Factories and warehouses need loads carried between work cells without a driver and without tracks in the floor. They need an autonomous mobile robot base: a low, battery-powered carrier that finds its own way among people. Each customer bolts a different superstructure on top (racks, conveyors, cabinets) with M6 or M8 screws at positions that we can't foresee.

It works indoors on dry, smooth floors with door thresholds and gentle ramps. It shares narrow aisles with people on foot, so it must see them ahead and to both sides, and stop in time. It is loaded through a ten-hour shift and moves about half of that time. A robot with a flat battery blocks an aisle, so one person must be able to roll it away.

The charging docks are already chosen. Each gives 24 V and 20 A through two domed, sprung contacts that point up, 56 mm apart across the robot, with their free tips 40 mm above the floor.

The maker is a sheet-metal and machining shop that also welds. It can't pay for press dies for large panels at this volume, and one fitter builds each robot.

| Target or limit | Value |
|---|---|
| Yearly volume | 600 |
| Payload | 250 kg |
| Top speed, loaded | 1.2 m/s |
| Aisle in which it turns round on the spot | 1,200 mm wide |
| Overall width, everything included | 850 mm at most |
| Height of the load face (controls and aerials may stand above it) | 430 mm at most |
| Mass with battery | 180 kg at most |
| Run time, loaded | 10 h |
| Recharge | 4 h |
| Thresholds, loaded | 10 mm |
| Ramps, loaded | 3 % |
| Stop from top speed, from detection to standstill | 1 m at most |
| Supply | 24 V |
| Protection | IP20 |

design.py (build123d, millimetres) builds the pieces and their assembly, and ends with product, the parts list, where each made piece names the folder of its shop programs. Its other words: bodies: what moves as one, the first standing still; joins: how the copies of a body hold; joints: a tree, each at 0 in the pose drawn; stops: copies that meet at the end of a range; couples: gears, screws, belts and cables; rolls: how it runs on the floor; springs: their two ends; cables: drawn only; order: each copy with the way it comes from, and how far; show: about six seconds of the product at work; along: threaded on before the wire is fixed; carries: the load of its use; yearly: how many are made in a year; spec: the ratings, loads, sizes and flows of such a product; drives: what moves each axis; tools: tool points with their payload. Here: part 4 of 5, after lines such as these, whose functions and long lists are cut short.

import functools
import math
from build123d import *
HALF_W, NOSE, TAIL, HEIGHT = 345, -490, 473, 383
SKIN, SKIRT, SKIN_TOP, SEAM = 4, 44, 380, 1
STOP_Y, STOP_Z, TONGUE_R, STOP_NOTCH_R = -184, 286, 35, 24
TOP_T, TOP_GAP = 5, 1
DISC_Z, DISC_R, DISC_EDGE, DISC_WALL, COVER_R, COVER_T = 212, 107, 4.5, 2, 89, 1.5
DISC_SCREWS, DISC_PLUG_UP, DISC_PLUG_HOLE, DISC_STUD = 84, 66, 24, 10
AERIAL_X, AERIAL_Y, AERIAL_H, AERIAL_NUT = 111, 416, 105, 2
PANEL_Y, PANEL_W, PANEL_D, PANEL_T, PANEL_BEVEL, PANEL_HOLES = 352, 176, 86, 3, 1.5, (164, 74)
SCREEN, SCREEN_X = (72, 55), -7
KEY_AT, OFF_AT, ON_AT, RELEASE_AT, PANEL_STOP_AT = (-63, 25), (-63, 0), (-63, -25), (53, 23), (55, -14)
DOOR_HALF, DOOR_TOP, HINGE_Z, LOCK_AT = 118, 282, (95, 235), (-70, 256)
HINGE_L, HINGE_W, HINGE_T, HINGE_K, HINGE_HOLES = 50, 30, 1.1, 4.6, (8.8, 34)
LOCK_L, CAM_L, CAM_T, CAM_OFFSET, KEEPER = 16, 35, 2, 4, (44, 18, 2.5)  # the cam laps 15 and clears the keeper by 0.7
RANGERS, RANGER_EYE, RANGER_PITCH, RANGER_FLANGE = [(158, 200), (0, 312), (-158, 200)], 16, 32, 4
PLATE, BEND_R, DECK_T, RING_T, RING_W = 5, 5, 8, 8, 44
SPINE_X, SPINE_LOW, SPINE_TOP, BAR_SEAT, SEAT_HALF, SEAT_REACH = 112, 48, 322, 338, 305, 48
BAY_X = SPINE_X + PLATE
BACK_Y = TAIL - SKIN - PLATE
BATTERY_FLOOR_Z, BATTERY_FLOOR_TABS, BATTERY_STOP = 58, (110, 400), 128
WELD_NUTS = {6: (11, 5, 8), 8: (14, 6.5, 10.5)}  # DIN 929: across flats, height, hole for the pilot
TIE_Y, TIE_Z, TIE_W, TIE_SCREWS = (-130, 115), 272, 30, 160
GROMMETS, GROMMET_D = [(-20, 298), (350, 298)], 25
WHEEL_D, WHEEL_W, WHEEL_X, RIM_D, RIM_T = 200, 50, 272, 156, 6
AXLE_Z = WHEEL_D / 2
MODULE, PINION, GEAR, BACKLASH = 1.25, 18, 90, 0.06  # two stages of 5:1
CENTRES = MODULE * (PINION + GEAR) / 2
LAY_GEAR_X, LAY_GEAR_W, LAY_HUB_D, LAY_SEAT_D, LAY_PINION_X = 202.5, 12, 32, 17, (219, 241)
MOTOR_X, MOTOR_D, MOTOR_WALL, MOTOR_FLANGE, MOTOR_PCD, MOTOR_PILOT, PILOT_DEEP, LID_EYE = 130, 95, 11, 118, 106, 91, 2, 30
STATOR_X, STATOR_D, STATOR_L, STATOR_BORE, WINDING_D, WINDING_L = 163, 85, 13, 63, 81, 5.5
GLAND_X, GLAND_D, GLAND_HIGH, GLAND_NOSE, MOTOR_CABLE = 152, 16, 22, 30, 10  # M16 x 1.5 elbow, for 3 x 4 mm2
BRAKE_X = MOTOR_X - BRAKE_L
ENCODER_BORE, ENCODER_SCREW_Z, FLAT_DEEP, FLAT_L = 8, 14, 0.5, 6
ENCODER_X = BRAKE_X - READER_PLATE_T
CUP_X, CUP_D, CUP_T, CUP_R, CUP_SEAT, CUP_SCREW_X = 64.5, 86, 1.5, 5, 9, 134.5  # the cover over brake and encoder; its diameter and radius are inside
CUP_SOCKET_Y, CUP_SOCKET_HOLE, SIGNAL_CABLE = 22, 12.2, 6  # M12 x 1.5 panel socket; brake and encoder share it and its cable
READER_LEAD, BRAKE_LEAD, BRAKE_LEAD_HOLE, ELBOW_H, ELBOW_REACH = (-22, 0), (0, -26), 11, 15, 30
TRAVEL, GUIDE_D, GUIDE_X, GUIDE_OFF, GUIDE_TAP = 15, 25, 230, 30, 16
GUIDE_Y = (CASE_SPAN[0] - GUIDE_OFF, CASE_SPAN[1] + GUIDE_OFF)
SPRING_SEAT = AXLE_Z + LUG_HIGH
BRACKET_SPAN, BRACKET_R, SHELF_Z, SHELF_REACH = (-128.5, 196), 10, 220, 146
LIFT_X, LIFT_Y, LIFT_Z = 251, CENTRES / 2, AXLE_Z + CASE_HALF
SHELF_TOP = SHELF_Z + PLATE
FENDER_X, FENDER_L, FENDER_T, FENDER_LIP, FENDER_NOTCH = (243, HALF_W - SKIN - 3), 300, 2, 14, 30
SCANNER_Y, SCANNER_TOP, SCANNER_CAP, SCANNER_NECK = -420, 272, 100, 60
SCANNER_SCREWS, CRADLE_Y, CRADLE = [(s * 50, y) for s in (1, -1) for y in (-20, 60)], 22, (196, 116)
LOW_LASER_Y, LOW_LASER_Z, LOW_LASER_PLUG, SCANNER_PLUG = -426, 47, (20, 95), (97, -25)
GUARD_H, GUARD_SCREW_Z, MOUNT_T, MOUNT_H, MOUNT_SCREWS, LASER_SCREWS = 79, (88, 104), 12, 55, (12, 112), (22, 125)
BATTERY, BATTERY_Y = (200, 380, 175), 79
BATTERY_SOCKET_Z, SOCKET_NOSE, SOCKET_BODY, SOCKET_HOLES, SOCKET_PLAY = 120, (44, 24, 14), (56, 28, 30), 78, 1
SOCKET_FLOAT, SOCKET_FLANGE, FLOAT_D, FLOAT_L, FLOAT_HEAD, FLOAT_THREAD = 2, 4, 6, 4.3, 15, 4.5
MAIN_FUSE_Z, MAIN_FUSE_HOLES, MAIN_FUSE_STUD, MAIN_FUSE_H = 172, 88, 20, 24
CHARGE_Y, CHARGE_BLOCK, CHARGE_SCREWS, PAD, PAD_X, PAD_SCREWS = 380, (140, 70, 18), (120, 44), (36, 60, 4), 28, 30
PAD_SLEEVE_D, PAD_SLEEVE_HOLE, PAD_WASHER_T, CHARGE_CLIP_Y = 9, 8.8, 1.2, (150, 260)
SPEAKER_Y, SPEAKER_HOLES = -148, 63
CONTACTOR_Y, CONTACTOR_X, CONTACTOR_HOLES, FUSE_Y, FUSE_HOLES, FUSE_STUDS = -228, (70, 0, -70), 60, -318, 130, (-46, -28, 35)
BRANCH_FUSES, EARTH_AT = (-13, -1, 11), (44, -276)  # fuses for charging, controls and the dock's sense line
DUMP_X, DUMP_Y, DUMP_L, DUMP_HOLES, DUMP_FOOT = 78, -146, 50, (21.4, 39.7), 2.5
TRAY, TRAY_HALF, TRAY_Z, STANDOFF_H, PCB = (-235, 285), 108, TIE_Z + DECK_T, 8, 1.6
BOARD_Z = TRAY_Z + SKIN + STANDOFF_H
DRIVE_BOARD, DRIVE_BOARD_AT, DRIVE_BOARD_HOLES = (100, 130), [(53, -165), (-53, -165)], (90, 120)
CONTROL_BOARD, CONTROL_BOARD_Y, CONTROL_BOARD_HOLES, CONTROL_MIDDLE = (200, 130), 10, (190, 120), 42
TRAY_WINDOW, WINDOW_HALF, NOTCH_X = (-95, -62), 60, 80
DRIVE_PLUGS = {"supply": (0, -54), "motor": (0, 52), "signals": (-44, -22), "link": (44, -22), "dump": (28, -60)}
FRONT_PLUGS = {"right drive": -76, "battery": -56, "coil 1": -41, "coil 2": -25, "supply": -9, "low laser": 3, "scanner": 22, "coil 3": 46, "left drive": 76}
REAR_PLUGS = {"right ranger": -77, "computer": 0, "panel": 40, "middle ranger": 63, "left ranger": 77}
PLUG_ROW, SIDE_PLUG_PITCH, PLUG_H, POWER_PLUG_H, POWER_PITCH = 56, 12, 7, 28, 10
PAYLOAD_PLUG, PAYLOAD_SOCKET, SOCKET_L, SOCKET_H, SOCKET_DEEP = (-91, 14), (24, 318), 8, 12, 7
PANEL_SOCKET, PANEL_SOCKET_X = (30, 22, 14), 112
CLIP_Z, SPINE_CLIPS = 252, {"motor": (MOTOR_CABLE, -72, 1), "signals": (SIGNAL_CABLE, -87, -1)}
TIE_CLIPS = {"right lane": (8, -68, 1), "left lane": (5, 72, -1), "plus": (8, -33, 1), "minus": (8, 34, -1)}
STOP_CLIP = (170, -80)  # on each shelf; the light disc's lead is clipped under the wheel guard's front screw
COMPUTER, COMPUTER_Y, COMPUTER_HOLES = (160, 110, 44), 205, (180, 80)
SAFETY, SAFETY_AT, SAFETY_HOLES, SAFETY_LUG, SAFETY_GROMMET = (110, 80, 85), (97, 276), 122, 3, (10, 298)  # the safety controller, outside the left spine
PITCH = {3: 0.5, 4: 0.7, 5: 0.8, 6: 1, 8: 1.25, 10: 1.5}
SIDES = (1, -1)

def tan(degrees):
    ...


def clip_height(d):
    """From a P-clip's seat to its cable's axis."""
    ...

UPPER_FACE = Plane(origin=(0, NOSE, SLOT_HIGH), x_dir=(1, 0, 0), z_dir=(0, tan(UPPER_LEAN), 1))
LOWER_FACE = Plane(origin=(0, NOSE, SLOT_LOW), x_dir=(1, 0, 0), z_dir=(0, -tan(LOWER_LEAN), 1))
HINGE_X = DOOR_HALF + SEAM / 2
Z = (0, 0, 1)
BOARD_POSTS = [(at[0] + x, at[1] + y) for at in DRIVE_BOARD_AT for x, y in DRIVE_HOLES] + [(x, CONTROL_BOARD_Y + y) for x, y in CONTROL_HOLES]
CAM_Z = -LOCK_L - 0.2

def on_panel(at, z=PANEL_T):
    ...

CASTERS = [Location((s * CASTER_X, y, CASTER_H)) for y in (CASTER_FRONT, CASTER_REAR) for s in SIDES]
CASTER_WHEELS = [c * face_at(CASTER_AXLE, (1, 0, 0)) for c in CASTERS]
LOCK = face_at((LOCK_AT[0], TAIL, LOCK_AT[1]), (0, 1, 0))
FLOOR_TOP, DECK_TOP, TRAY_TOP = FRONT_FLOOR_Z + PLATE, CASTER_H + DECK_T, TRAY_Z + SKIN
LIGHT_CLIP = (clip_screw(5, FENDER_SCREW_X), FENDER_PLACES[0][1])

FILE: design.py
# ---------------------------------------------------------------- The product

STEEL, SHEET, BILLET, GEAR_STEEL = "mild steel S235", "aluminium 5052-H32", "aluminium 6061-T6", "case-hardening steel 16MnCr5"
BLACK, CHASSIS = "#1c1d21 paint", "#33363b paint"


def made(material, finish, *names, **more):
    return {name: {"folder": name.lower().replace(" ", "_"), "material": material, "finish": finish, **more} for name in names}


def unit(name, material, finish, grams, **more):
    return {"bought": name, "material": material, "finish": finish, "grams": grams, **more}


def thread(male, d, pitch, start, end):
    """start and end: points, or heights on the piece's own axis."""
    return {"male": male, "d": d, "pitch": pitch, **{key: list(p) if isinstance(p, tuple) else [0, 0, p] for key, p in (("from", start), ("to", end))}}


CASTER = "swivel castor, top plate 100 x 85, 125 x 37 conductive polyurethane on aluminium, 200 kg"
MOTOR = "frameless brushless motor 85 x 13, bore 51, 24 V 22 A, 1.4 N m at 3000 rpm, 3.9 N m peak"
BRAKE = "spring-applied brake 2 N m, 24 V 15 W, hexagon hub with bore 10, 76 x 37, flange"
ENCODER = "magnetic encoder ring and reader 20, bore 8, 4096 steps, with U, V and W Hall outputs, 5 V"
STOP = "low-profile emergency stop button 22 mm, 40 mm head on a 45 mm yellow collar, twist release, 2 NC"
PANEL_STOP = "emergency stop button 16 mm, 27 mm head, twist release, 2 NC"
BUTTON, KEY_SWITCH = "push button 16 mm, momentary, 2 NO, 24 V 3 A", "key switch 16 mm, 2 positions, 24 V"
DRAWER_PLUG = "blind-mate drawer connector, 2 x 100 A and 4 signal pins, floating 2 mm"
HINGE, CAM_LOCK = "butt hinge 50 x 30 x 1.1, countersunk for M3", "cam lock 19 x 16, cam 35, offset 4, quarter turn"
BUTTON_THREAD = [thread(True, 16, 1, -0.5, -14)]
SHORT_KEY = unit("parallel key DIN6885 A 5 x 5 x 12, steel C45", "steel C45", "bright steel", 2.1)

pieces = {
    **made(STEEL, CHASSIS, "Left spine", "Right spine", "Front floor", "Battery floor", "Tie", "Front wing", "Rear wing", "Front caster deck", "Rear caster deck",
           "Upper seam plate", "Lower seam plate", "Rear seam plate", "Upper nose plate", "Lower nose plate", "Tail plate", "Top frame", "Battery sill", "Lock keeper"),
    **made("structural steel S355", "zinc steel", "Left drive bracket", "Right drive bracket", "Bracket gusset", "Guide foot"),
    **made(STEEL, "zinc steel", "Scanner cradle", "Cradle angle", "Battery retainer"),
    **made(SHEET, BLACK, "Upper front skin", "Lower front skin", "Rear skin", "Left side skin", "Right side skin", "Nose tab", "Slot floor", "Slot roof", "Slot wall",
           "Battery door", "Top plate", "Disc cover"),
    **made(SHEET, "#55585d paint", "Panel plate"),
    **made(SHEET, "aluminium", "Electronics tray", "Brake cover", "Upper shim", "Lower shim", "Rear shim"),
    **made("steel DC01", BLACK, "Laser guard"),
    **made(BILLET, "aluminium", "Left gear case", "Right gear case", "Gear lid", "Axle housing", "Motor housing", "Rotor hub", "Reader plate", "Wheel hub", "Laser mount"),
    **made("aluminium 6063-T6", "aluminium", "Load bar"),
    **made(GEAR_STEEL, "steel", "Output gear", "Lay gear", "Layshaft", "Motor shaft", "Axle sleeve"),
    **made("alloy steel 42CrMo4", "steel", "Axle", "Wheel washer"),
    **made("hardened shaft steel", "ground steel", "Guide rod"),
    **made("steel C45", "zinc steel", "Lift rod"),
    **made("spring steel", "blackened steel", "Spring"),
    **made("rubber", "black rubber", "Buffer"),
    **made("rubber", "#c8323a plastic", "Tread"),
    **made("PC", "#6fa4ff plastic", "Diffuser"),
    **made("acetal (POM)", "black plastic", "Battery rail", "Charge block"),
    **made("copper", "nickel", "Charge pad"),
    **made("FR4", "green plastic", "Drive board", "Control board", "Light board"),
    **made(SHEET, "aluminium", "Wheel guard"),
    **made(STEEL, "zinc steel", "Battery keeper"),

    **{name: {"bought": size} for size, names in {
        "ISO4762 M3x6": ["Board screw"], "ISO4762 M3x8": ["Resistor screw"], "ISO4762 M3x12": ["Reader screw"], "ISO4762 M3x16": ["Laser screw"], "ISO4762 M4x50": ["Brake screw"],
        "ISO4762 M5x10": ["Power screw", "Fuse screw"], "ISO4762 M5x12": ["Scanner screw"], "ISO4762 M5x16": ["Motor screw", "Mount screw"], "ISO4762 M6x10": ["Earth screw"],
        "ISO4762 M6x20": ["Housing screw"], "ISO4762 M6x30": ["Lid screw"], "ISO4762 M6x40": ["Bar screw"], "ISO4762 M8x12": ["Caster screw"], "ISO4762 M8x20": ["Bracket screw"],
        "ISO7380 M4x6": ["Computer screw"], "ISO7380 M4x8": ["Speaker screw", "Ranger screw", "Cover screw", "Controller screw"], "ISO7380 M4x10": ["Guard screw"],
        "ISO7380 M4x12": ["Disc screw"], "ISO7380 M5x8": ["Clip screw"], "ISO7380 M5x10": ["Cradle screw", "Angle screw", "Nose screw", "Wheel guard screw", "Keeper screw"],
        "ISO7380 M8x16": ["Rod screw", "Foot screw"], "ISO10642 M4x12": ["Rail screw"], "ISO10642 M5x12": ["Skin screw", "Tray screw", "Retainer screw"],
        "ISO10642 M5x25": ["Charge block screw"], "ISO10642 M5x30": ["Pad screw"],
        "ISO4017 M10x25": ["Wheel bolt"], "ISO4026 M3x4": ["Encoder set screw"], "ISO7380 M6x6": ["Case plug"],
        "ISO7089 M6": ["Earth washer"], "ISO7089 M8": ["Bracket washer"], "ISO7040 M8": ["Buffer nut"],
        "ISO2338 5x16": ["Lid dowel"], "NYLON M4": ["Light spacer"],
        "BEARING 6205": ["Axle bearing inner", "Axle bearing outer"], "BEARING 6002": ["Lay bearing inner", "Lay bearing outer"],
        "BEARING 6003": ["Front bearing inner", "Front bearing outer"], "BEARING 6001": ["Rear bearing inner", "Rear bearing outer"],
    }.items() for name in names},
    "Top screw": {"bought": "ISO10642 M6x12", "finish": "blackened steel"},
    "Floor screw": {"bought": "ISO10642 M4x10", "finish": "blackened steel"},
    "Panel screw": {"bought": "ISO10642 M3x8", "finish": "blackened steel"},
    "Bracket nut": unit("serrated flange nut M8, class 8, DIN 6923", "steel", "zinc steel", 8, threads=[thread(False, 8, 1.25, 0, 8)]),
    "Pad sleeve": unit("compression limiter 9 x 5.3 x 18, brass, to press in", "brass", "brass", 6.4),
    "Pad washer": unit("conical spring washer M5, DIN 6796, 11 x 5.3 x 1.2", "spring steel", "zinc steel", 0.7),
    "Pad nut": unit("serrated flange nut M5, class 8, DIN 6923", "steel", "zinc steel", 2.1, threads=[thread(False, 5, 0.8, 0, 5)]),
    **{name: unit(f"hexagon weld nut M{d}, DIN 929", STEEL, finish, grams, threads=[thread(False, d, PITCH[d], -0.8, WELD_NUTS[d][1])])
       for name, d, finish, grams in (("Bracket weld nut", 8, CHASSIS, 6), ("Ledge weld nut", 8, "zinc steel", 6), ("Bar weld nut", 6, CHASSIS, 3))},
    **{name: unit(f"cross-recessed countersunk screw M3 x {length}, ISO 7046", "steel", "blackened steel", grams, threads=[thread(True, 3, 0.5, -1.65, -length)])
       for name, length, grams in (("Hinge screw", 10, 0.6), ("Door screw", 5, 0.35))},
    **{name: unit(f"cushioned cable clip for {d} mm, 12 wide, with a hole for M5", "steel", "zinc steel", grams)
       for name, d, grams in (("Lead clip", 5, 4.8), ("Signal clip", SIGNAL_CABLE, 5.1), ("Motor clip", MOTOR_CABLE, 6.5), ("Loom clip", 8, 5.8))},
    "Bracket stud": unit("weld stud M8 x 16, ISO 13918 PT", STEEL, "copper plated steel", 5.5, threads=[thread(True, 8, 1.25, 2, 16)]),
    "Cover stud": unit("weld stud 6 x 10 with M4 inside, ISO 13918 IT, aluminium", SHEET, "aluminium", 0.5, threads=[thread(False, 4, 0.7, DISC_STUD, 2)]),
    "Board post": unit("male-female hexagon standoff M3 x 8 + 6, brass", "brass", "brass", 1.8, threads=[thread(True, 3, 0.5, 0, -6), thread(False, 3, 0.5, 8, 2)]),
    "Floor post": unit("male-female hexagon standoff M4 x 15 + 8, brass", "brass", "brass", 5.4, threads=[thread(True, 4, 0.7, 0, -8), thread(False, 4, 0.7, 15, 7)]),
    "Buffer washer": unit("large washer M8 x 24, ISO 7093", "steel", "zinc steel", 6.2),
    "Lay washer": unit("support washer 15 x 20 x 1.5", "spring steel", "steel", 1.6),
    "Axle key": unit("parallel key DIN6885 A 8 x 7 x 20, steel C45", "steel C45", "bright steel", 8),
    "Wave washer": unit("wave spring washer for bearing 6001, 27.6 x 23 x 0.3, 40 N", "spring steel", "blackened spring steel", 0.43, flexible=True),
    "Lay key": SHORT_KEY,
    "Rotor key": SHORT_KEY,
    "Brake key": unit("parallel key DIN6885 A 3 x 3 x 10, steel C45", "steel C45", "bright steel", 0.7),
    "Axle seal": unit("rotary shaft seal 30 x 47 x 7, type A, nbr", "rubber", "black rubber", 16),
    "Guide bush": unit("compact linear ball bush 25 x 35 x 40, sealed at both ends, 1670 N static", "bearing steel", "ground steel", 66),
    "Axle circlip": unit("bore circlip DIN 472 52 x 2, groove 55 x 2.15", "spring steel", "blackened spring steel", 8.2, flexible=True),
    "Hub circlip": unit("shaft circlip DIN 471 10 x 1, groove 9.6 x 1.1", "spring steel", "blackened spring steel", 0.34, flexible=True),
    "Grommet": unit("rubber grommet for a 25 mm hole, 25 x 19, 5 mm panel", "rubber", "black rubber", 4, flexible=True),
    "Lead bush": unit("slit rubber cable bush for an 11 mm hole, bore 3, with a collar", "rubber", "black rubber", 0.7, flexible=True),
    "Window trim": unit("edge trim for a 4 mm panel, EPDM, cut to length", "rubber", "black rubber", 8, flexible=True),
    "Door bumper": unit("self-adhesive foam pad 20 x 15, EPDM", "foam", "black foam", 0.7),
    "Disc gasket": unit("self-adhesive foam strip 4 x 3, EPDM, cut to length", "foam", "black foam", 1),
    "Retainer pad": unit("self-adhesive rubber foot 20 x 6", "rubber", "black rubber", 2),
    "Motor gland": unit("elbow cable gland M16 x 1.5 for 10 mm cable, brass", "brass", "nickel", 60, threads=[thread(True, GLAND_D, 1.5, 0, -6)]),
    "Stator": unit(MOTOR, "laminated silicon steel and copper", "copper", 336),
    "Rotor": unit(MOTOR, "steel ring with neodymium magnets", "nickel", 120),
    "Brake body": unit(BRAKE, STEEL, "zinc steel", 764),
    "Brake disc": unit(BRAKE, "aluminium disc with linings", "black linings", 37),
    "Brake hub": unit(BRAKE, "steel", "steel", 16),
    "Encoder ring": unit(ENCODER, STEEL, "blackened steel", 29, threads=[thread(False, 3, 0.5, (7.5, 0, ENCODER_SCREW_Z), (4, 0, ENCODER_SCREW_Z))]),
    "Encoder reader": unit(ENCODER, "zinc die casting", "zinc", 32),
    "Caster plate": unit(CASTER, "zinc steel", "zinc steel", 304),
    "Caster fork": unit(CASTER, "zinc steel", "zinc steel", 430),
    "Caster centre": unit(CASTER, "aluminium", "aluminium", 400),
    "Caster tyre": unit(CASTER, "TPU", "#2c2e30 plastic", 150),
    "Scanner": unit("safety laser scanner 270 deg, 24 V 5 W, two OSSD outputs, fields switched by two 24 V push-pull encoder inputs to 100 kHz, Ethernet", "aluminium", "#141416 plastic", 1300,
                    threads=[thread(False, 5, 0.8, (*p, 0), (*p, -9)) for p in SCANNER_SCREWS]),
    "Low laser": unit("laser range scanner 60 x 60 x 85, 24 V 3 W", "PC", "#26272a plastic", 250,
                      threads=[thread(False, 3, 0.5, (s * LASER_SCREWS[0], 30, LASER_SCREWS[1] - LOW_LASER_Z), (s * LASER_SCREWS[0], 24, LASER_SCREWS[1] - LOW_LASER_Z)) for s in SIDES]),
    "Rear ranger": unit("time-of-flight range sensor 5 V 0.3 W", "ABS", "black plastic", 15),
    "Battery": unit("LiFePO4 battery pack 24 V 72 Ah, with protection board, output switch, thermistor, and blind-mate contacts", "ABS", "#3c3f44 plastic", 19000),
    "Battery socket": unit(DRAWER_PLUG, "PA6-GF30", "black plastic", 100),
    "Socket pin": unit(DRAWER_PLUG, "brass", "nickel", 10),
    "Socket screw": unit("shoulder screw for floating connectors, M4 x 4.5, shoulder 6 x 4.3, flat head 15", "stainless steel", "stainless steel", 4.7, threads=[thread(True, 4, 0.7, 0, -FLOAT_THREAD)]),
    "Main fuse": unit("bolt-down fuse 60 A 32 V in its holder", "PA6-GF30", "black plastic", 60),
    "Dump resistor": unit("aluminium-housed power resistor 2.2 ohm 50 W, with a thermal fuse in series, 130 C, 20 A 32 V", "aluminium", "gold", 36),
    "Contactor": unit("DC contactor 100 A, coil 24 V 4 W, with mirror contact", "PA6-GF30", "black plastic", 190),
    "Fuse block": unit("fuse block with plus and minus bars, and 30 A, 15 A and 3 A blade fuses, 32 V", "PA6-GF30", "black plastic", 210),
    "Speaker": unit("full-range loudspeaker 78 x 78 x 36, 8 ohm, 10 W", "zinc steel", "zinc steel", 178),
    "Computer": unit("fanless embedded computer 12 V 20 W, with Ethernet, CAN, audio amplifier and dual-band Wi-Fi", "aluminium", "#44474c paint", 1100),
    "Safety controller": unit("configurable safety controller, PL e, 24 V 6 W, 10 inputs, speed monitoring by two 24 V push-pull encoder inputs to 100 kHz, 4 test pulse outputs, 4 safe outputs with off delay", "PC", "#2a2c30 plastic", 290),
    "Screen": unit("3.5 inch TFT display module 320 x 240, 5 V 1 W, with bonding gasket", "glass", "#c9ced4 plastic", 60),
    "Stop body": unit(STOP, "PA6", "#f2c21a plastic", 16, threads=[thread(True, 22, 1.5, -0.5, -14)]),
    "Stop head": unit(STOP, "PA6", "#d8261c plastic", 14),
    "Stop contacts": unit(STOP, "PA6", "grey plastic", 32, threads=[thread(False, 22, 1.5, 0, -11)]),
    "Button body": unit(BUTTON, "PA6", "black plastic", 7, threads=BUTTON_THREAD),
    "On cap": unit(BUTTON, "PC", "#14935a plastic", 1),
    "Off cap": unit(BUTTON, "PC", "#d8261c plastic", 1),
    "Brake release cap": unit(BUTTON, "PC", "#f08c14 plastic", 1),
    "Key switch body": unit(KEY_SWITCH, "zinc", "black plastic", 18, threads=BUTTON_THREAD),
    "Key switch plug": unit(KEY_SWITCH, "zinc", "chrome", 6),
    "Panel stop body": unit(PANEL_STOP, "PA6", "black plastic", 9, threads=BUTTON_THREAD),
    "Panel stop head": unit(PANEL_STOP, "PA6", "#d8261c plastic", 8),
    "Button nut": unit("panel nut M16 x 1", "brass", "nickel", 3, threads=[thread(False, 16, 1, 0, 3)]),
    "Antenna": unit("whip antenna 2.4 and 5 GHz, RP-SMA", "TPE", "black plastic", 10, threads=[thread(False, 6.35, 0.706, 0, 7)]),
    "Antenna socket": unit("RP-SMA bulkhead socket", "brass", "gold", 5, threads=[thread(True, 6.35, 0.706, 0, TOP_T + AERIAL_NUT + 6)]),
    "Antenna nut": unit("SMA panel nut 1/4-36", "brass", "gold", 0.4, threads=[thread(False, 6.35, 0.706, 0, AERIAL_NUT)]),
    **{name: unit(f"circular panel socket M12, {pins}, M12 x 1.5 mounting thread", "brass", "nickel", 16,
                  threads=[thread(True, 12, 1.5, 0, -SOCKET_L), thread(False, 12, 1, SOCKET_H, SOCKET_H - SOCKET_DEEP)])
       for name, pins in (("Payload socket", "17 pins of 1.5 A, A-coded"), ("Signal socket", "12 pins, A-coded"), ("Data socket", "8 pins, X-coded"))},
    "Signal nut": unit("panel nut M12 x 1.5", "brass", "nickel", 2, threads=[thread(False, 12, 1.5, 0, 3)]),
    "Signal plug": unit("angled circular plug M12, 12 pins, A-coded, moulded on a screened flexing cable", "TPU", "black plastic", 14, threads=[thread(True, 12, 1, 0, 1 - SOCKET_DEEP)]),
    "Stop bridge": unit("circular plug M12, 17 pins, A-coded, with two wire links", "brass", "nickel", 14, threads=[thread(True, 12, 1, 0, 1 - SOCKET_DEEP)]),
    "Panel socket": unit("keyed latching plug and socket, 12 pins, 5 A, on a self-adhesive base", "PA6", "black plastic", 9),
    "Hinge frame leaf": unit(HINGE, "steel", "blackened steel", 10),
    "Hinge door leaf": unit(HINGE, "steel", "blackened steel", 7),
    "Lock barrel": unit(CAM_LOCK, "zinc", "chrome", 19, threads=[thread(True, 19, 1, 0, -LOCK_L)]),
    "Lock plug": unit(CAM_LOCK, "zinc", "chrome", 15, threads=[thread(False, 4, 0.7, CAM_Z - CAM_T, CAM_Z - CAM_T + 6)]),
    "Lock cam": unit(CAM_LOCK, "steel", "zinc steel", 10),
    "Lock screw": unit(CAM_LOCK, "steel", "zinc steel", 1.5, threads=[thread(True, 4, 0.7, 0, -5)]),
    "Lock nut": unit(CAM_LOCK, "steel", "zinc steel", 3, threads=[thread(False, 19, 1, 0, 3)]),
}


def some(name, first, last=None):
    return [f"{name}-{k}" for k in range(first, (last or first) + 1)]


def of_side(k, *names):
    """The copies on side k (1 left, 2 right) of each name, or of (name, copies a side)."""
    counted = [(n, 1) if isinstance(n, str) else n for n in names]
    return [c for name, count in counted for c in some(name, (k - 1) * count + 1, k * count)]


def put(copies, way=None, travel=60, **more):
    step = {"put": [copies] if isinstance(copies, str) else copies, **more}
    return {**step, "from": list(way), "travel": travel} if way else step


def group(name, *steps):
    return {"group": name, "steps": list(steps)}


ABOVE, BELOW, AHEAD, BEHIND = (0, 0, 1), (0, 0, -1), (0, -1, 0), (0, 1, 0)
HANDS = [(1, 1, "left", "Left"), (2, -1, "right", "Right")]
bodies, joints, joins, couples, springs, stops, drives = {"frame": []}, [], [], [], [], [], []


def hinge(name, on, copies, at, axis, **more):
    bodies[name] = copies
    joints.append({"name": name, "type": "hinge", "on": on, "moves": name, "at": list(at), "axis": list(axis), **more})


def slide(name, copies, at, axis, *ends):
    bodies[name] = copies
    joints.append({"name": name, "type": "slide", "on": "frame", "moves": name, "at": list(at), "axis": list(axis), "range": list(ends)})


def join(how, *pairs):
    joins.extend([a, b, how] for a, b in pairs)


for k, s, hand, Hand in HANDS:
    one = lambda name: f"{name}-{k}"
    carriage, wheel, lay, rotor = (f"{hand} {part}" for part in ("carriage", "wheel", "layshaft", "rotor"))
    bump, droop = f"Buffer-{k}", f"Buffer-{k + 2}"
    slide(carriage, [f"{Hand} gear case-1", *of_side(k, "Gear lid", ("Lid dowel", 2), ("Lid screw", 6), "Case plug", "Axle housing", ("Housing screw", 4), ("Axle bearing outer", 2), "Axle circlip", "Axle seal",
                              ("Lay bearing outer", 2), "Motor housing", ("Motor screw", 4), "Stator", "Motor gland", "Front bearing outer", "Rear bearing outer", "Wave washer", "Brake body",
                              "Reader plate", "Lead bush", ("Brake screw", 3), "Encoder reader", ("Reader screw", 2), "Brake cover", "Signal socket", "Signal nut", "Signal plug", ("Cover screw", 2),
                              ("Guide bush", 4), "Lift rod", "Buffer washer", "Buffer nut"), bump, droop],
          (s * GUIDE_X, LIFT_Y, AXLE_Z), ABOVE, -TRAVEL, TRAVEL)  # the wheel drops only into a dip
    hinge(wheel, carriage, of_side(k, "Axle", ("Axle key", 2), "Output gear", ("Axle sleeve", 3), ("Axle bearing inner", 2), "Wheel hub", "Tread", "Wheel washer", "Wheel bolt"),
          (s * (WHEEL_X + WHEEL_W / 2), 0, AXLE_Z), (1, 0, 0))
    hinge(lay, carriage, of_side(k, "Layshaft", "Lay gear", "Lay key", "Lay washer", ("Lay bearing inner", 2)), (s * LAY_PINION_X[0], CENTRES, AXLE_Z), (1, 0, 0))
    hinge(rotor, carriage, of_side(k, "Motor shaft", "Rotor key", "Rotor hub", "Rotor", "Front bearing inner", "Rear bearing inner", "Brake key", "Brake hub", "Hub circlip", "Brake disc",
                                   "Encoder ring", "Encoder set screw"),
          (s * STATOR_X, 0, AXLE_Z), (1, 0, 0))
    couples += [{"follows": lay, "drive": wheel, "ratio": -GEAR / PINION, "between": [one("Layshaft"), one("Output gear")]},
                {"follows": rotor, "drive": lay, "ratio": -GEAR / PINION, "between": [one("Motor shaft"), one("Lay gear")]}]
    # 1.4 N m x 25 x 0.94; the drive's 40 A limit gives the peak; 115 rpm is 1.2 m/s
    drives.append({"joint": wheel, "by": [one("Stator"), one("Rotor")], "rated": 32, "peak": 60, "speed": 690, "brake": True})
    springs += [{"copy": copy, "from": [carriage, [s * GUIDE_X, y, SPRING_SEAT]], "to": ["frame", [s * GUIDE_X, y, SHELF_Z]]} for copy, y in zip(of_side(k, ("Spring", 2)), GUIDE_Y)]
    slide(f"{hand} stop", [one("Stop head")], (s * HALF_W, STOP_Y, STOP_Z), (-s, 0, 0), 0, 4)

    spine, bracket = f"{Hand} spine-1", f"{Hand} drive bracket-1"
    stops += [{"joint": carriage, "at": TRAVEL, "between": [bump, bracket]}, {"joint": carriage, "at": -TRAVEL, "between": [droop, bracket]}]
    # MIG fillets, stitched; studs and nuts are stud- and projection-welded
    join("weld", *[(c, spine) for c in ("Front floor-1", "Battery floor-1", "Tie-1", "Tie-2", "Upper nose plate-1", "Lower nose plate-1", "Tail plate-1",
                                        *of_side(k, "Front wing", "Rear wing", "Front caster deck", "Rear caster deck", ("Bracket stud", 4), ("Bracket weld nut", 4), ("Bar weld nut", 3)))],
         (one("Front caster deck"), one("Front wing")), (one("Rear caster deck"), one("Rear wing")), (one("Upper seam plate"), one("Front wing")),
         (one("Lower seam plate"), one("Front wing")), (one("Rear seam plate"), one("Rear wing")), ("Top frame-1", one("Front wing")), ("Top frame-1", one("Rear wing")),
         *[(c, bracket) for c in of_side(k, ("Bracket gusset", 2), ("Ledge weld nut", 4))],
         (one("Nose tab"), "Upper front skin-1"), *[(c, one("Disc cover")) for c in of_side(k, ("Cover stud", 4))])
    # Bushes, dowels and the seal are drawn at their fitted sizes; as sold they are larger than their seats
    join("press", *[(c, f"{Hand} gear case-1") for c in of_side(k, ("Lid dowel", 2), ("Guide bush", 4))], (one("Axle seal"), one("Axle housing")), (one("Rotor hub"), one("Motor shaft")),
         (f"Axle bearing outer-{2 * k}", one("Axle housing")), *[(c, one("Axle")) for c in of_side(k, ("Axle bearing inner", 2))],
         *[(c, "Charge block-1") for c in of_side(k, ("Pad sleeve", 2))], *[(c, one("Layshaft")) for c in of_side(k, ("Lay bearing inner", 2))],
         (one("Front bearing inner"), one("Motor shaft")), (one("Rear bearing inner"), one("Motor shaft")))
    join("glue", (one("Stator"), one("Motor housing")), (one("Rotor"), one("Rotor hub")), (one("Door bumper"), "Battery door-1"),
         (one("Retainer pad"), "Battery retainer-1"), (one("Disc gasket"), one("Disc cover")))
    join("press", (bump, one("Lift rod")), (droop, one("Lift rod")), (one("Lead bush"), one("Reader plate")))
    join("overmould", (one("Tread"), one("Wheel hub")))
    join("snap", (one("Axle circlip"), one("Axle housing")), (one("Hub circlip"), one("Motor shaft")), *[(c, spine) for c in of_side(k, ("Grommet", 2))])
    join("rests", ("Battery-1", one("Battery rail")))

join("weld", ("Top frame-1", "Upper nose plate-1"), ("Top frame-1", "Tail plate-1"), ("Battery sill-1", "Battery floor-1"), ("Lock keeper-1", "Tail plate-1"),
     ("Slot wall-1", "Slot floor-1"), ("Slot roof-1", "Upper front skin-1"))
join("glue", ("Screen-1", "Panel plate-1"), ("Panel socket-1", "Top plate-1"))
join("snap", ("Grommet-5", "Left spine-1"))
join("snap", ("Window trim-1", "Electronics tray-1"))

CORNERS = ("front left", "front right", "rear left", "rear right")
for k, (corner, swivel, axle) in enumerate(zip(CORNERS, CASTERS, CASTER_WHEELS), 1):
    hinge(f"{corner} swivel", "frame", [f"Caster fork-{k}"], swivel.position, Z)
    hinge(f"{corner} caster", f"{corner} swivel", [f"Caster centre-{k}", f"Caster tyre-{k}"], axle.position, (1, 0, 0))
hinge("door", "frame", ["Battery door-1", *some("Hinge door leaf", 1, 2), *some("Door screw", 1, 4), "Lock barrel-1", "Lock nut-1", *some("Door bumper", 1, 2)],
      (HINGE_X, TAIL + HINGE_K / 2, sum(HINGE_Z) / 2), BELOW, range=[0, 180], after={"lock": 90})
hinge("lock", "door", ["Lock plug-1", "Lock cam-1", "Lock screw-1"], LOCK.position, BEHIND, range=[0, 90])
hinge("key", "frame", ["Key switch plug-1"], on_panel(KEY_AT).position, BELOW, range=[0, 90])
for name, at in (("On cap", ON_AT), ("Off cap", OFF_AT), ("Brake release cap", RELEASE_AT), ("Panel stop head", PANEL_STOP_AT)):
    slide(name.lower().rsplit(" ", 1)[0], [f"{name}-1"], on_panel(at).position, BELOW, 0, 3)


def drive_module(k, s, hand, Hand):
    """Bench assembly of one gearmotor, and its fitting to the chassis. Every bearing is pressed by the ring that has the fit."""
    out, inward = (s, 0, 0), (-s, 0, 0)
    mine = lambda *names: of_side(k, *names)
    rings = lambda name, n: [f"{name} bearing inner-{n}", f"{name} bearing outer-{n}"]
    sleeves, keys, bushes, cover_screws = mine(("Axle sleeve", 3)), mine(("Axle key", 2)), mine(("Guide bush", 4)), mine(("Cover screw", 2))
    return [
        group(f"{hand} axle housing", put(mine("Axle housing")), put(rings("Axle", 2 * k), inward), put(mine("Axle circlip"), inward), put(mine("Axle seal"), out)),
        group(f"{hand} axle", put(mine("Axle")), put(keys[0], BEHIND), put(mine("Output gear"), out, 120), put(sleeves[0], out, 120), put(rings("Axle", 2 * k - 1), out, 120), put(sleeves[1], out, 120)),
        group(f"{hand} layshaft", put(mine("Layshaft")), put(mine("Lay key"), BEHIND), put(rings("Lay", 2 * k - 1), out)),
        # The magnet ring is bonded in a jig, with a pole on the keyway, and the stator with its leads at the gland
        group(f"{hand} rotor hub", put(mine("Rotor hub")), put(mine("Rotor"), inward)),
        group(f"{hand} rotor", put(mine("Motor shaft")), put(rings("Front", k), inward, 140), put(mine("Rotor key"), BEHIND),
              put(f"@{hand} rotor hub", inward, 140), put(rings("Rear", k), inward, 90)),
        group(f"{hand} stator", put(mine("Motor housing")), put(mine("Stator"), out), put(mine("Wave washer"), out), put(mine("Motor gland"), AHEAD)),
        group(f"{hand} brake cover", put(mine("Brake cover")), put(mine("Signal socket"), inward, 20), put(mine("Signal nut"), out, 90)),
        # The outer sleeve backs the outboard bearing's inner ring while the axle goes in
        group(f"{hand} gearmotor", put(f"{Hand} gear case-1"), put(bushes[::2], ABOVE), put(bushes[1::2], BELOW), put(mine(("Lid dowel", 2)), inward),
              put(f"@{hand} axle housing", out), put(mine(("Housing screw", 4)), out), put(sleeves[2], out), put(f"@{hand} layshaft", inward, 80), put(f"@{hand} axle", inward, 140), put(keys[1], BEHIND),
              put(mine("Lay gear"), inward), put(mine("Lay washer"), inward), put(rings("Lay", 2 * k), inward), put(mine("Case plug"), out),
              put(mine("Gear lid"), inward), put(mine(("Lid screw", 6)), inward),
              put(f"@{hand} rotor", inward), put(f"@{hand} stator", inward, 140), put(mine(("Motor screw", 4)), inward),
              put(mine("Brake key"), BEHIND), put(mine("Brake hub"), inward), put(mine("Hub circlip"), inward),
              put(mine("Brake body", "Brake disc"), inward, 80), put(mine("Reader plate"), inward), put(mine("Lead bush"), inward, 20), put(mine(("Brake screw", 3)), inward, 80),
              put(mine("Encoder ring"), inward), put(mine("Encoder set screw"), BEHIND), put(mine("Encoder reader"), inward), put(mine(("Reader screw", 2)), inward),
              put(f"@{hand} brake cover", inward, 90), put(cover_screws[0], ABOVE, 20), put(cover_screws[1], BELOW, 20), put(mine("Lift rod"), ABOVE), put(f"Buffer-{k}", ABOVE, 90)),
        group(f"{hand} bracket", put(f"{Hand} drive bracket-1"), put(mine(("Ledge weld nut", 4)), ABOVE, 20), put(mine(("Bracket gusset", 2)), out, 160)),
        put(f"@{hand} bracket", path=[[s * 20, 0, 0], [0, 0, -240]]), put(mine(("Bracket nut", 4)), out), put(mine(("Bracket washer", 4)), out), put(mine(("Bracket screw", 4)), out),
        # The rods' screws are tightened last, once the bushes have lined the rods up
        put(mine(("Guide rod", 2)), BELOW, 190), put(mine(("Rod screw", 2)), ABOVE), put(mine(("Spring", 2)), BELOW, 190),
        put(f"@{hand} gearmotor", BELOW, 240), put(mine(("Guide foot", 2)), BELOW), put(mine(("Foot screw", 6)), BELOW),
        put(f"Buffer-{k + 2}", ABOVE), put(mine("Buffer washer"), ABOVE), put(mine("Buffer nut"), ABOVE), put(mine("Signal plug"), inward, 15),
        put(mine("Wheel guard"), out, 110), put([f"Lead clip-{k + 6}", f"Lead clip-{k + 8}"], ABOVE, 20), put([f"Clip screw-{k + 14}", *mine(("Wheel guard screw", 4))], ABOVE, 20),
        group(f"{hand} wheel", put(mine("Wheel hub")), put(mine("Tread"), out)),
        put(f"@{hand} wheel", out, 90), put(mine("Wheel washer"), out), put(mine("Wheel bolt"), out),
    ]


def side_skin(k, s, hand, Hand):
    out, mine = (s, 0, 0), lambda *names: of_side(k, *names)
    return [group(f"{hand} cover", put(mine("Disc cover")), put(mine(("Cover stud", 4)), (-s, 0, 0)), put(mine("Disc gasket"), (-s, 0, 0))),
            group(f"{hand} skin", put(f"{Hand} side skin-1"), put(mine(("Light spacer", 4)), out), put(mine("Light board"), out), put(mine("Diffuser"), out),
                  put(f"@{hand} cover", out), put(mine(("Disc screw", 4)), (-s, 0, 0))),
            put(mine("Upper shim", "Lower shim"), BEHIND, 110), put(mine("Rear shim"), AHEAD, 80),
            put(f"@{hand} skin", out), put(some("Skin screw", 10 * k - 9, 10 * k), out)]


def from_both_sides(*names, travel=60):
    return [put(of_side(k, name), (s, 0, 0), travel) for name in names for k, s, *_ in HANDS]


UPPER_OUT, LOWER_OUT = tuple(-UPPER_FACE.y_dir), tuple(-LOWER_FACE.y_dir)
PAST_THE_TIE = [[0, 0, 80], [0, -60, 0], [0, 0, 240]]
# Every screw in a drive module, a caster or the chassis is set in medium threadlocker. Each gear case gets 40 g of grease, and liquid gasket under its lid.
# Each gearmotor is run on a test stand, where its encoder's last offset from the poles is measured and stored in the reader.
order = [
    *[group(f"{hand} spine", put(f"{Hand} spine-1"), put(of_side(k, ("Bracket weld nut", 4)), (-s, 0, 0)), put(of_side(k, ("Bar weld nut", 3)), BELOW)) for k, s, hand, Hand in HANDS],
    put("@left spine"), put(["Front floor-1", "Battery floor-1", *some("Tie", 1, 2)], (-1, 0, 0)), put("@right spine", (-1, 0, 0)), put("Battery sill-1", BELOW),
    *from_both_sides(("Bracket stud", 4), "Front wing", "Rear wing"), *from_both_sides("Front caster deck", "Rear caster deck", travel=240),
    *from_both_sides("Upper seam plate", "Lower seam plate", "Rear seam plate"),
    put(["Upper nose plate-1", "Lower nose plate-1"], AHEAD), put("Tail plate-1", BEHIND), put("Lock keeper-1", AHEAD, 20), put("Top frame-1", ABOVE), *from_both_sides(("Grommet", 2)),
    put("Grommet-5", (1, 0, 0)), *[put([f"Motor clip-{k}", f"Signal clip-{k}"], (-s, 0, 0), 20) for k, s, *_ in HANDS], *[put(of_side(k, ("Clip screw", 2)), (-s, 0, 0), 20) for k, s, *_ in HANDS],
    put([*some("Lead clip", 1, 6), *some("Loom clip", 1, 4)], BELOW, 20), put(some("Clip screw", 5, 14), BELOW, 20),
    put("Safety controller-1", (1, 0, 0), 240), put(some("Controller screw", 1, 2), (1, 0, 0), 100),

    *[put([f"Caster {part}-{k}" for part in ("plate", "fork", "centre", "tyre")], BELOW, 130) for k in range(1, 5)], put(some("Caster screw", 1, 16), BELOW, 20),
    put(some("Battery rail", 1, 2), BEHIND, 400), put(some("Rail screw", 1, 6), ABOVE),
    *[put(f"Battery keeper-{k}", path=[[-s * 20, 0, 0], [0, 0, -30], [0, 360, 0]]) for k, s, *_ in HANDS], *from_both_sides(("Keeper screw", 2)),
    put(["Battery socket-1", *some("Socket pin", 1, 2)], AHEAD), put("Main fuse-1", AHEAD), put([*some("Socket screw", 1, 2), *some("Fuse screw", 1, 2)], AHEAD),
    group("charging contacts", put("Charge block-1"), put(some("Pad sleeve", 1, 4), ABOVE), put(some("Charge pad", 1, 2), BELOW), put(some("Pad screw", 1, 4), BELOW),
          put(some("Pad washer", 1, 4), ABOVE), put(some("Pad nut", 1, 4), ABOVE)),
    put("@charging contacts", BELOW), put(some("Charge block screw", 1, 4), BELOW),
    *[step for hand in HANDS for step in drive_module(*hand)],

    group("low laser", put("Laser mount-1"), put("Low laser-1", AHEAD), put(some("Laser screw", 1, 2), BEHIND), put("Laser guard-1", BELOW, 90), *from_both_sides(("Guard screw", 2))),
    put("@low laser", path=[[0, -8, 0], [0, 0, -140]]), put(some("Mount screw", 1, 2), BEHIND),
    put("Speaker-1", path=PAST_THE_TIE), put(some("Speaker screw", 1, 4), path=PAST_THE_TIE),
    put(["Fuse block-1", *some("Contactor", 1, 3)], ABOVE, 320), put(some("Power screw", 1, 8), ABOVE, 320),
    put("Earth washer-1", ABOVE, 320), put("Earth screw-1", ABOVE, 320),
    put(some("Dump resistor", 1, 2), path=PAST_THE_TIE), put(some("Resistor screw", 1, 4), path=PAST_THE_TIE),
    put(some("Rear ranger", 1, 3), AHEAD), put(some("Ranger screw", 1, 6), AHEAD),
    put(some("Floor post", 1, 6), path=[[0, 0, 22], [0, -260, 0]]), group("slot floor", put("Slot floor-1"), put("Slot wall-1", ABOVE)), put("@slot floor", AHEAD, 400), put(some("Floor screw", 1, 6), ABOVE, 20),
    group("scanner", put("Scanner cradle-1"), put("Scanner-1", BELOW), put(some("Scanner screw", 1, 4), ABOVE)),
    put(some("Cradle angle", 1, 2), path=[[0, 0, 30], [0, 60, 0], [0, 0, 120]]), *from_both_sides(("Angle screw", 2)),
    put("@scanner", path=[[0, 0, 45], [0, 60, 0], [0, 0, 200]]), put(some("Cradle screw", 1, 4), ABOVE),
    group("tray", put("Electronics tray-1"), put("Window trim-1", ABOVE, 20)), put("@tray", ABOVE, 120), put(some("Tray screw", 1, 4), ABOVE),
    put([*some("Board post", 1, len(BOARD_POSTS)), "Computer-1"], ABOVE, 120),
    put([*some("Drive board", 1, 2), "Control board-1"], ABOVE, 120), put([*some("Board screw", 1, len(BOARD_POSTS)), *some("Computer screw", 1, 4)], ABOVE),
    put("Payload socket-1", (-1, 0, 0)), put("Stop bridge-1", (-1, 0, 0)), put("Data socket-1", (1, 0, 0)), put(some("Load bar", 1, 3), ABOVE), put(some("Bar screw", 1, 6), ABOVE),

    group("upper nose", put("Upper front skin-1"), put("Slot roof-1", BELOW), put(some("Nose tab", 1, 2), BEHIND),
          *[step for k, s, *_ in HANDS for step in (put(of_side(k, "Stop body", "Stop head"), (s, 0, 0)), put(of_side(k, "Stop contacts"), (-s, 0, 0)))]),
    put("@upper nose", AHEAD, 420), put(some("Nose screw", 1, 4), UPPER_OUT),
    put("Lower front skin-1", AHEAD, 360), put(some("Skin screw", 21, 22), LOWER_OUT),
    put("Rear skin-1", BEHIND, 300), put(some("Skin screw", 23, 26), BEHIND),
    *[step for hand in HANDS for step in side_skin(*hand)],

    put("Battery-1", BEHIND, 420), group("retainer", put("Battery retainer-1"), put(some("Retainer pad", 1, 2), AHEAD)), put("@retainer", BEHIND), put(some("Retainer screw", 1, 2), BEHIND),
    group("door", put("Battery door-1"), put(["Lock barrel-1", "Lock plug-1"], BEHIND), put("Lock nut-1", AHEAD), put(some("Door bumper", 1, 2), AHEAD),
          *[put([f"Hinge frame leaf-{k}", f"Hinge door leaf-{k}"], BEHIND) for k in (1, 2)], put(some("Door screw", 1, 4), BEHIND)),
    put("@door", BEHIND), put(some("Hinge screw", 1, 4), BEHIND), put("Lock cam-1", path=[[0, -100, 0], [0, 0, 160]]), put("Lock screw-1", path=[[0, -100, 0], [0, 0, 160]]),

    group("panel", put("Panel plate-1"), put("Screen-1", BELOW),
          *[put(pair, ABOVE) for pair in (["Button body-1", "On cap-1"], ["Button body-2", "Off cap-1"], ["Button body-3", "Brake release cap-1"],
                                          ["Key switch body-1", "Key switch plug-1"], ["Panel stop body-1", "Panel stop head-1"])], put(some("Button nut", 1, 5), BELOW)),
    group("top", put("Top plate-1"), put("@panel", ABOVE), put(some("Panel screw", 1, 4), ABOVE), put("Panel socket-1", BELOW),
          put(some("Antenna socket", 1, 2), BELOW), put(some("Antenna nut", 1, 2), ABOVE), put(some("Antenna", 1, 2), ABOVE)),
    # The top plate's four leads are plugged to its underside while it is held 300 above its seat
    put("@top", ABOVE), put(some("Top screw", 1, 14), ABOVE),
]

# ---- Electrics
# Rails
#   24 V battery (22 to 30 V, 72 Ah) > battery socket > 60 A main fuse, on a loop of 90 mm that lets the socket float > plus bar, on 16 mm2.
#   The minus bar is bonded to the chassis by 16 mm2. The battery's own switch is woken by the on button or by the dock, through the socket's signal pins, and is opened over CAN.
#   24 V drives, 44 A rated and 80 A for seconds: plus bar > contactors 1 and 2 in series > both drive boards, on 16 and 6 mm2. Each board's link
#   precharges its capacitors, and its chopper holds them under 32 V with a dump resistor, 14.5 A for under a second on 1.5 mm2 and a plug of 15 A, 30 A peak.
#   A 15 A fuse on the board guards that branch, and the resistor's thermal fuse opens it if the chopper sticks on. The board reads the chopper's drain:
#   a shorted switch or an open fuse is reported over CAN, and the control board drops the contactors.
#   24 V charge, 20 A: pad > contactor 3 > 30 A fuse > plus bar, on 6 mm2. The pad also feeds the control board, by a 3 A fuse, so that the dock is sensed
#   and a flat robot is charged. Contactor 3 can close only while the drives are off; the pads are dead off the dock.
#   24 V controls, 10 A at most: plus bar > 15 A fuse > control board, on 2.5 mm2. It makes 12 V 3 A, 5 V 3 A and 3.3 V, and fuses each outlet.
#   At the dock it switches off the computer, the lasers and the lights until the battery is full.
# Stop chain
#   The safety controller, 24 V 1 A, has a cable of 20 cores to the control board, four of them for the wheels' encoders. Three stop buttons, 2 NC each, and the payload's loop lie in series on two
#   channels, each fed with test pulses of its own; the on button has a third. A short between any two, or channels that disagree, latch a stop.
#   A button or the scanner drops the controller's GO line at once, and the motors brake at 1.0 m/s2: with 398 kg that is 398 N of the treads' 700 and
#   21 N m a wheel, and takes 0.72 m. After 1 s, whatever the drives do, two safe outputs drop two force-guided run relays. They drop them
#   early if a wheel's speed falls by less than 0.05 m/s in any 0.1 s of the stop, and at any time if the two wheels differ by more than 0.2 m/s for 0.1 s.
#   The controller also stops the robot if a wheel runs backward faster than 0.1 m/s.
#   The run relays feed the coils of contactors 1 and 2 and, by two contacts in series, the safe 24 V for gate drivers, brakes and payload.
#   A stop always runs to its end. The robot starts again only with both relays and both contactors read back as open: 2 s after the field has cleared,
#   or, after a stop button, when the on button is pressed and let go.
#   The scanner reads both wheels' encoders and picks its field by speed and direction: 0.2 m at a creep of 0.1 m/s or backing away, 2 m at 1.2 m/s.
#   That covers a drive that fails to brake, even if both encoders fail: 0.15 s to respond and 1 s of delay at full speed, and 0.41 m on the brakes, are 1.8 m.
# Loads and inputs
#   Each motor, 22 A rated and 40 A peak: its drive board's three half bridges, by the motor cable of 3 x 4 mm2.
#   Each brake, 24 V 0.6 A: its plus comes from the safe 24 V or the brake release button, and its minus from two switches in series on its drive board.
#   One is off at rest and is read back; the other opens by itself as the plus falls, so that the coil always discharges against 20 V, in 30 ms.
#   Each encoder, 5 V: its drive board's counter and Hall inputs. Brake and encoder plug into the tails of the socket in their cover, and share the signal cable.
#   Each drive board: CAN, 24 V for its logic, the safe 24 V, the brake's plus, and the encoder's two tracks at 24 V for the scanner and the safety controller (49 kHz at most), by the link.
#   Scanner and low laser, 24 V from the control board, data by Ethernet to the computer. Rear rangers, 5 V and a pulse input each.
#   Light discs, 24 V 0.4 A (1.3 A all white) and a 5 V data line each. On, off, key, brake release and panel stop: the panel socket and its cable of 12 cores.
#   Payload: 20 V 2 A, 12 V 1 A and 5 V 1 A from converters of their own, the safe 24 V 1 A and the stop loop at the socket in the right spine; Ethernet in the left.
#   The 20 V and its return have two of that socket's pins each, whose tails share a contact of the board's plug; the other ten lines have one each.
#   Computer, 12 V 20 W and CAN from the control board; it drives the screen, the speaker and both antennas. There is no fan.
# Plugs with different pins differ in size. Cables are drawn up to their terminals, without their crimped lugs and their plugs at the boards

RED, BLACK_CORE, GREY, BLUE = "red rubber", "black rubber", "grey rubber", "blue rubber"
BEND = 3.25  # a cable's bend radius over its diameter
cables = []


def laid(body, d, corners):
    """Points and directions along straight runs with rounded corners."""
    points = [Vector(c) for c in corners]
    ways = [(b - a).normalized() for a, b in zip(points, points[1:])]
    through = [(points[0], ways[0])]
    for corner, into, out in zip(points[1:], ways, ways[1:]):
        back = BEND * d * tan(into.get_angle(out) / 2)
        through += [(corner - into * back, into), (corner + out * back, out)]
    through.append((points[-1], ways[-1]))
    apart = [step for step, after in zip(through, through[1:]) if (after[0] - step[0]).length > 1] + through[-1:]
    return [[body, [round(v, 2) for v in point], [round(v, 3) for v in way]] for point, way in apart]


def cable(d, finish, *corners, carriage=None, on_carriage=()):
    """A cable that leaves a carriage hangs in a free loop from there to its first corner on the frame."""
    cables.append({"d": d, "finish": finish, "through": (laid(carriage, d, on_carriage) if carriage else []) + laid("frame", d, corners)})


BOARD_TOP, STUD_TOP = BOARD_Z + PCB, FLOOR_TOP + 64
LUG_Z, PLUG_Z, POWER_PLUG_Z = STUD_TOP - 6, BOARD_TOP + PLUG_H, BOARD_TOP + POWER_PLUG_H
RISER_Y, FRONT_RISER_Y, OVER_Z, LANE_Z = TRAY_WINDOW[0] + 11, TRAY[0] - 23, POWER_PLUG_Z + 23, PLUG_Z + 19
PORT_Y, PORT_Z = COMPUTER_Y + COMPUTER[1] / 2, TRAY_TOP + 21
PLUS_X, FUSED_X, MINUS_X = FUSE_STUDS
CHARGE_X, SECOND_X, FIRST_X = CONTACTOR_X


def down_to(x, y, z, end=PLUG_Z):
    return [(x, y, z), (x, y, end)]

def to_front_plug(name, z, aside=0):
    """Up through the tray's window, and over into the control board's front row."""
    x = FRONT_PLUGS[name] + aside
    return [(x, RISER_Y, z), (x, RISER_Y, LANE_Z), *down_to(x, CONTROL_BOARD_Y - PLUG_ROW, LANE_Z)]


def to_rear_plug(name, lane, z=LANE_Z):
    return [(lane, COMPUTER_Y - 70, z), *down_to(REAR_PLUGS[name], CONTROL_BOARD_Y + PLUG_ROW, z)]


def service_loop(s, start, y, z):
    """From under the top plate, down into the pocket over a rear caster and up to the spine's grommet: slack for 300 of lift."""
    far, near, low = s * 250, s * 185, DECK_TOP + 25
    return [(far, *start[1:]), (far, start[1], low), (near, y, low), (near, y, z)]


def in_lane(name, y, aside=0):
    """In line with a clip under the ties."""
    bore, x, _ = TIE_CLIPS[name]
    return x + aside, y, TIE_Z - clip_height(bore)


def to_computer(name, aside=0):
    """Along the tray's underside, and round its rear edge."""
    x, y, z = in_lane(name, PORT_Y + 40, aside)
    return [(x, TIE_Y[0] - 35, z), (x, y, z), (x, y, PORT_Z), (x, PORT_Y, PORT_Z)]


# Battery, contactors and charging pads
stop_y, run_z = BATTERY_Y - PLATE, STUD_TOP + 36
socket_y, stud_y = stop_y - SOCKET_BODY[2], stop_y - MAIN_FUSE_H
loop_y = socket_y - BEND * 8
cable(8, RED, *[(MAIN_FUSE_STUD, y, z) for y, z in ((socket_y, BATTERY_SOCKET_Z), (loop_y, BATTERY_SOCKET_Z), (loop_y, MAIN_FUSE_Z), (stud_y, MAIN_FUSE_Z))])
for (x, y, z), name, stud, finish in (((-MAIN_FUSE_STUD, stud_y, MAIN_FUSE_Z), "plus", PLUS_X, RED), ((0, socket_y, BATTERY_SOCKET_Z), "minus", MINUS_X + 7, BLACK_CORE)):
    cable(8, finish, (x, y, z), (x, y - 30, z), in_lane(name, TRAY_WINDOW[1] + 20), in_lane(name, TIE_Y[0] - 30), (TIE_CLIPS[name][1], CONTACTOR_Y + 25, run_z), *down_to(stud, FUSE_Y, run_z, STUD_TOP))
cable(4, GREY, (-18, socket_y, BATTERY_SOCKET_Z), (-18, 10, BATTERY_SOCKET_Z), (-18, -25, 200), (-18, -40, 236), *to_front_plug("battery", 236))
cable(8, RED, (FUSED_X, FUSE_Y + 7, LUG_Z), (FUSED_X, FUSE_Y + 40, LUG_Z), (FIRST_X - 12, FUSE_Y + 40, LUG_Z), (FIRST_X - 12, CONTACTOR_Y - 6, LUG_Z))
cable(8, RED, (FIRST_X + 18, CONTACTOR_Y, LUG_Z), (SECOND_X - 18, CONTACTOR_Y, LUG_Z))
cable(8, "green rubber", (EARTH_AT[0], FUSE_Y + 14, LUG_Z), *down_to(*EARTH_AT, LUG_Z, FLOOR_TOP + 7.6))
charge_fuse, controls_fuse, dock_fuse = BRANCH_FUSES
pad_z, under_z, z = BATTERY_FLOOR_Z + 3, BATTERY_FLOOR_Z - clip_height(5), STUD_TOP + 19
from_pad = lambda s: [(s * PAD_X, CHARGE_Y - PAD_SCREWS / 2 - 5.5, pad_z), (s * PAD_X, CHARGE_Y - 40, pad_z), (s * PAD_X, CHARGE_Y - 75, under_z), (s * PAD_X, CHARGE_CLIP_Y[0] - 20, under_z),
                      (s * 4, BATTERY_Y, under_z), (s * 4, -30, under_z), (s * 4, -30, z), (s * 4, SPEAKER_Y, z)]
cable(5, RED, *from_pad(1), *down_to(CHARGE_X + 12, CONTACTOR_Y, z, STUD_TOP))
cable(5, BLACK_CORE, *from_pad(-1), (MINUS_X - 10, CONTACTOR_Y + 10, z), *down_to(MINUS_X - 2, FUSE_Y + 11, z, STUD_TOP))
cable(5, RED, (charge_fuse, FUSE_Y + 6, STUD_TOP), (charge_fuse, FUSE_Y + 6, z + 8), *down_to(CHARGE_X - 12, CONTACTOR_Y, z + 8, STUD_TOP))
cable(2.5, RED, (CHARGE_X + 12, CONTACTOR_Y - 6, LUG_Z), (CHARGE_X + 12, CONTACTOR_Y - 30, LUG_Z), (CHARGE_X + 12, CONTACTOR_Y - 30, z - 8), *down_to(dock_fuse, FUSE_Y + 6, z - 8, STUD_TOP))
for x, y, z, aside, finish in ((controls_fuse, FUSE_Y - 7, 228, -2.5, RED), (MINUS_X + 11, FUSE_Y - 10, 222, 2.5, BLACK_CORE)):
    cable(3.5, finish, (x, y, STUD_TOP), (x, y, z), *to_front_plug("supply", z, aside))
cable(2.5, RED, (dock_fuse, FUSE_Y - 7, STUD_TOP), (dock_fuse, FUSE_Y - 7, 204), (20, TIE_Y[0], 204), *to_front_plug("coil 3", 204, 6))
for x, name in ((FIRST_X, "coil 1"), (SECOND_X, "coil 2"), (CHARGE_X, "coil 3")):
    cable(3.5, GREY, (x, CONTACTOR_Y - 16, STUD_TOP - 12), (x, CONTACTOR_Y - 16, run_z + 30), *to_front_plug(name, run_z + 30))

# Each side: drive, stop button, light disc, ranger and antenna
(side_y, _), (rear_y, rear_z) = GROMMETS
for (k, s, hand, _), (board_x, board_y) in zip(HANDS, DRIVE_BOARD_AT):
    plug = {name: (board_x + x, board_y + y) for name, (x, y) in DRIVE_PLUGS.items()}
    over_edge = lambda x, z, name="supply", end=POWER_PLUG_Z: [(x, FRONT_RISER_Y, z), (x, FRONT_RISER_Y, end + 18), *down_to(x, plug[name][1], end + 18, end)]
    plus, minus, stud = board_x + POWER_PITCH / 2, board_x - POWER_PITCH / 2, SECOND_X + 12
    lug = [(stud, CONTACTOR_Y, STUD_TOP), (stud, CONTACTOR_Y, run_z + 15)] if s > 0 else [(stud, CONTACTOR_Y - 6, LUG_Z), (stud, CONTACTOR_Y - 34, LUG_Z)]
    cable(5, RED, *lug, *over_edge(plus, lug[-1][2]))
    x, y, z = MINUS_X - 9, FUSE_Y + 8 * s, run_z + 24 - 3 * s
    cable(5, BLACK_CORE, (x, y, STUD_TOP), (x, y, z), *over_edge(minus, z))
    x, y, z = s * DUMP_X, DUMP_Y - DUMP_L / 2, FLOOR_TOP + 8
    cable(5, GREY, (x, y, z), (x, y - 18, z), (x, y - 18, 248), *over_edge(plug["dump"][0], 248, "dump", PLUG_Z + 9))

    # From the carriage, each cable hangs in a loop, and rises through a clip on the spine
    carriage, mouth, (d, y, _) = f"{hand} carriage", GLAND_X - GLAND_NOSE, SPINE_CLIPS["motor"]
    x, z = s * (SPINE_X - clip_height(d)), OVER_Z + 13
    cable(d, "orange rubber", (x - s * 36, y, 205), (x, y, 205), (x, y, z), *down_to(*plug["motor"], z, POWER_PLUG_Z),
          carriage=carriage, on_carriage=[(s * at, -MOTOR_D / 2 - GLAND_HIGH, AXLE_Z) for at in (mouth, SPINE_X - 25)])
    d, y, _ = SPINE_CLIPS["signals"]
    x, lane, low, z = s * (SPINE_X - clip_height(d)), s * 66, 224, 340
    cable(d, GREY, (lane, -40, low), (lane, y, low), (x, y, low), (x, y, z), (s * 88, -118, z), (s * 88, -150, z), *down_to(*plug["signals"], z),
          carriage=carriage, on_carriage=[(s * (CUP_X - SOCKET_H - ELBOW_H), CUP_SOCKET_Y, AXLE_Z + ELBOW_REACH + up) for up in (0, 10)])
    # The socket's tails lie round the cover's wall, long enough to draw it off and unplug them; each point is station, y, and height over the axle
    back, (lead_y, lead_up), bottom = CUP_X + SOCKET_L, BRAKE_LEAD, CUP_X + 4
    for d, way in ((2.5, [(ENCODER_X - 10, *READER_LEAD), (bottom, *READER_LEAD), (bottom, READER_LEAD[0], 28), (81, CUP_SOCKET_Y, 28), (81, CUP_SOCKET_Y, 2), (back, CUP_SOCKET_Y, 2)]),
                   (2, [(BRAKE_X, *BRAKE_LEAD), (bottom, *BRAKE_LEAD), (bottom, CUP_SOCKET_Y, lead_up), (82, CUP_SOCKET_Y, lead_up), (82, CUP_SOCKET_Y, -2), (back, CUP_SOCKET_Y, -2)])):
        cables.append({"d": d, "finish": GREY, "through": laid(carriage, d, [(s * x, y, AXLE_Z + s * up) for x, y, up in way])})
    x, y, z = FRONT_PLUGS[f"{hand} drive"], CONTROL_BOARD_Y - PLUG_ROW, LANE_Z + 12
    cable(6, GREY, (x, y, PLUG_Z), (x, y, z), *[(-24, TRAY_WINDOW[0], z)] * (s < 0), *down_to(*plug["link"], z))

    into_board = lambda x, y: [(s * x, y, BOARD_TOP + 2.5), (s * CONTROL_BOARD[0] / 2, y, BOARD_TOP + 2.5)]
    button, (x, y), low = s * (HALF_W - SKIN - 30), STOP_CLIP, SHELF_TOP + clip_height(5)
    cable(5, "yellow rubber", (button, STOP_Y + 10, STOP_Z), (button, STOP_Y + 40, STOP_Z), (s * (x + 20), STOP_Y + 40, STOP_Z - 20), (s * x, y - 25, low), (s * x, y + 25, low),
          *into_board(x - 15, side_y - SIDE_PLUG_PITCH / 2))
    # The light's lead has slack to draw the skin off by 80 and unplug it; the slack lies on the wheel guard, and is too short to pass its edges
    (x, y), low, z = LIGHT_CLIP, low + FENDER_T, DISC_Z + DISC_PLUG_UP
    cable(5, GREY, (s * (HALF_W - 5), 0, z), (s * 305, 0, z), (s * 315, y - 35, z - 25), (s * x, y - 35, low), (s * x, y + 30, low), (s * 195, side_y + SIDE_PLUG_PITCH / 2, low),
          *into_board(165, side_y + SIDE_PLUG_PITCH / 2))
    (x, z), y, lane, high = RANGERS[1 - s], BACK_Y - 39, s * (SPINE_X - 8), rear_z + 6
    cable(3, GREY, (x, BACK_Y - 16, z), (x, y, z), (x, y, high), (x, rear_y, high), (lane, rear_y, high), (lane, 300, high), (lane, 260, LANE_Z), *to_rear_plug(f"{hand} ranger", lane))
    x, y, z = s * AERIAL_X, rear_y + 6, HEIGHT - TOP_T - 12
    cable(2.8, BLACK_CORE, (x, AERIAL_Y, z), (x, AERIAL_Y, z - 18), *service_loop(s, (x, AERIAL_Y - 15, z - 18), y + 15, rear_z),
          (s * 140, y, rear_z), (s * 30, y, rear_z), (s * 30, PORT_Y + 40, PORT_Z), (s * 30, PORT_Y, PORT_Z))

# Safety controller, lasers, speaker, panel and computer
x, (y, z) = BAY_X + SAFETY[2] / 2, SAFETY_GROMMET
cable(8, "yellow rubber", (x, SAFETY_AT[0] - SAFETY[0] / 2, z), (x, y, z), (CONTROL_BOARD[0] / 2, y, z))
y, z = SCANNER_Y + SCANNER_PLUG[0], SCANNER_TOP + SCANNER_PLUG[1]
cable(5, "yellow rubber", (4, y, z), (4, y + 40, z), *to_front_plug("scanner", z))
cable(5, BLUE, (-4, y, z), (-4, y + 35, z), *to_computer("right lane", 1.5))
y, z = LOW_LASER_Y + LOW_LASER_PLUG[0], LOW_LASER_Z + LOW_LASER_PLUG[1]
round_fuses = lambda start, x, rise, top: [(start, y, z), (start, y + 34, z), (x, FUSE_Y - 32, z), (x, rise, z), (x, rise, top)]
cable(3.5, GREY, *round_fuses(-3, -64, FUSE_Y + 13, 236), (-20, FUSE_Y + 31, 236), *to_front_plug("low laser", 236))
cable(5, BLUE, *round_fuses(3, TIE_CLIPS["left lane"][1], FUSE_Y + 28, 240), *to_computer("left lane"))
z, (x, _, lane_z) = FLOOR_TOP + 29, in_lane("right lane", 0, -2.5)
cable(3, GREY, (-25, SPEAKER_Y, z), (-50, SPEAKER_Y, z), (x, SPEAKER_Y - 40, z), (x, SPEAKER_Y - 40, lane_z), *to_computer("right lane", -2.5)[1:])
face, socket_z = PANEL_SOCKET_X - PANEL_SOCKET[0] / 2, HEIGHT - TOP_T - PANEL_SOCKET[2] / 2
for (x, y), aside, z in ((ON_AT, -8, 344), (OFF_AT, 0, 344), (KEY_AT, 8, 344), (PANEL_STOP_AT, -4, 349), (RELEASE_AT, 4, 349)):
    cable(3, "yellow rubber" if (x, y) == PANEL_STOP_AT else GREY, (x, PANEL_Y + y, HEIGHT + PANEL_T - 26), (x, PANEL_Y + y, z),
          (face - 14, PANEL_Y + aside, z), (face - 14, PANEL_Y + aside, socket_z), (face, PANEL_Y + aside, socket_z))
start, y, z = (face + PANEL_SOCKET[0], PANEL_Y, socket_z), rear_y - 2, rear_z - 3
cable(7, GREY, start, *service_loop(1, start, y, z), (86, y, z), (86, PORT_Y + 40, z), (86, PORT_Y - 20, LANE_Z + 6), *to_rear_plug("panel", 86, LANE_Z + 6))
x, z = RANGERS[1]
cable(3, GREY, (x, BACK_Y - 16, z), (x, BACK_Y - 39, z), (98, BACK_Y - 39, LANE_Z), *to_rear_plug("middle ranger", 98))
start = (SCREEN_X, PANEL_Y - 12, HEIGHT - 28)
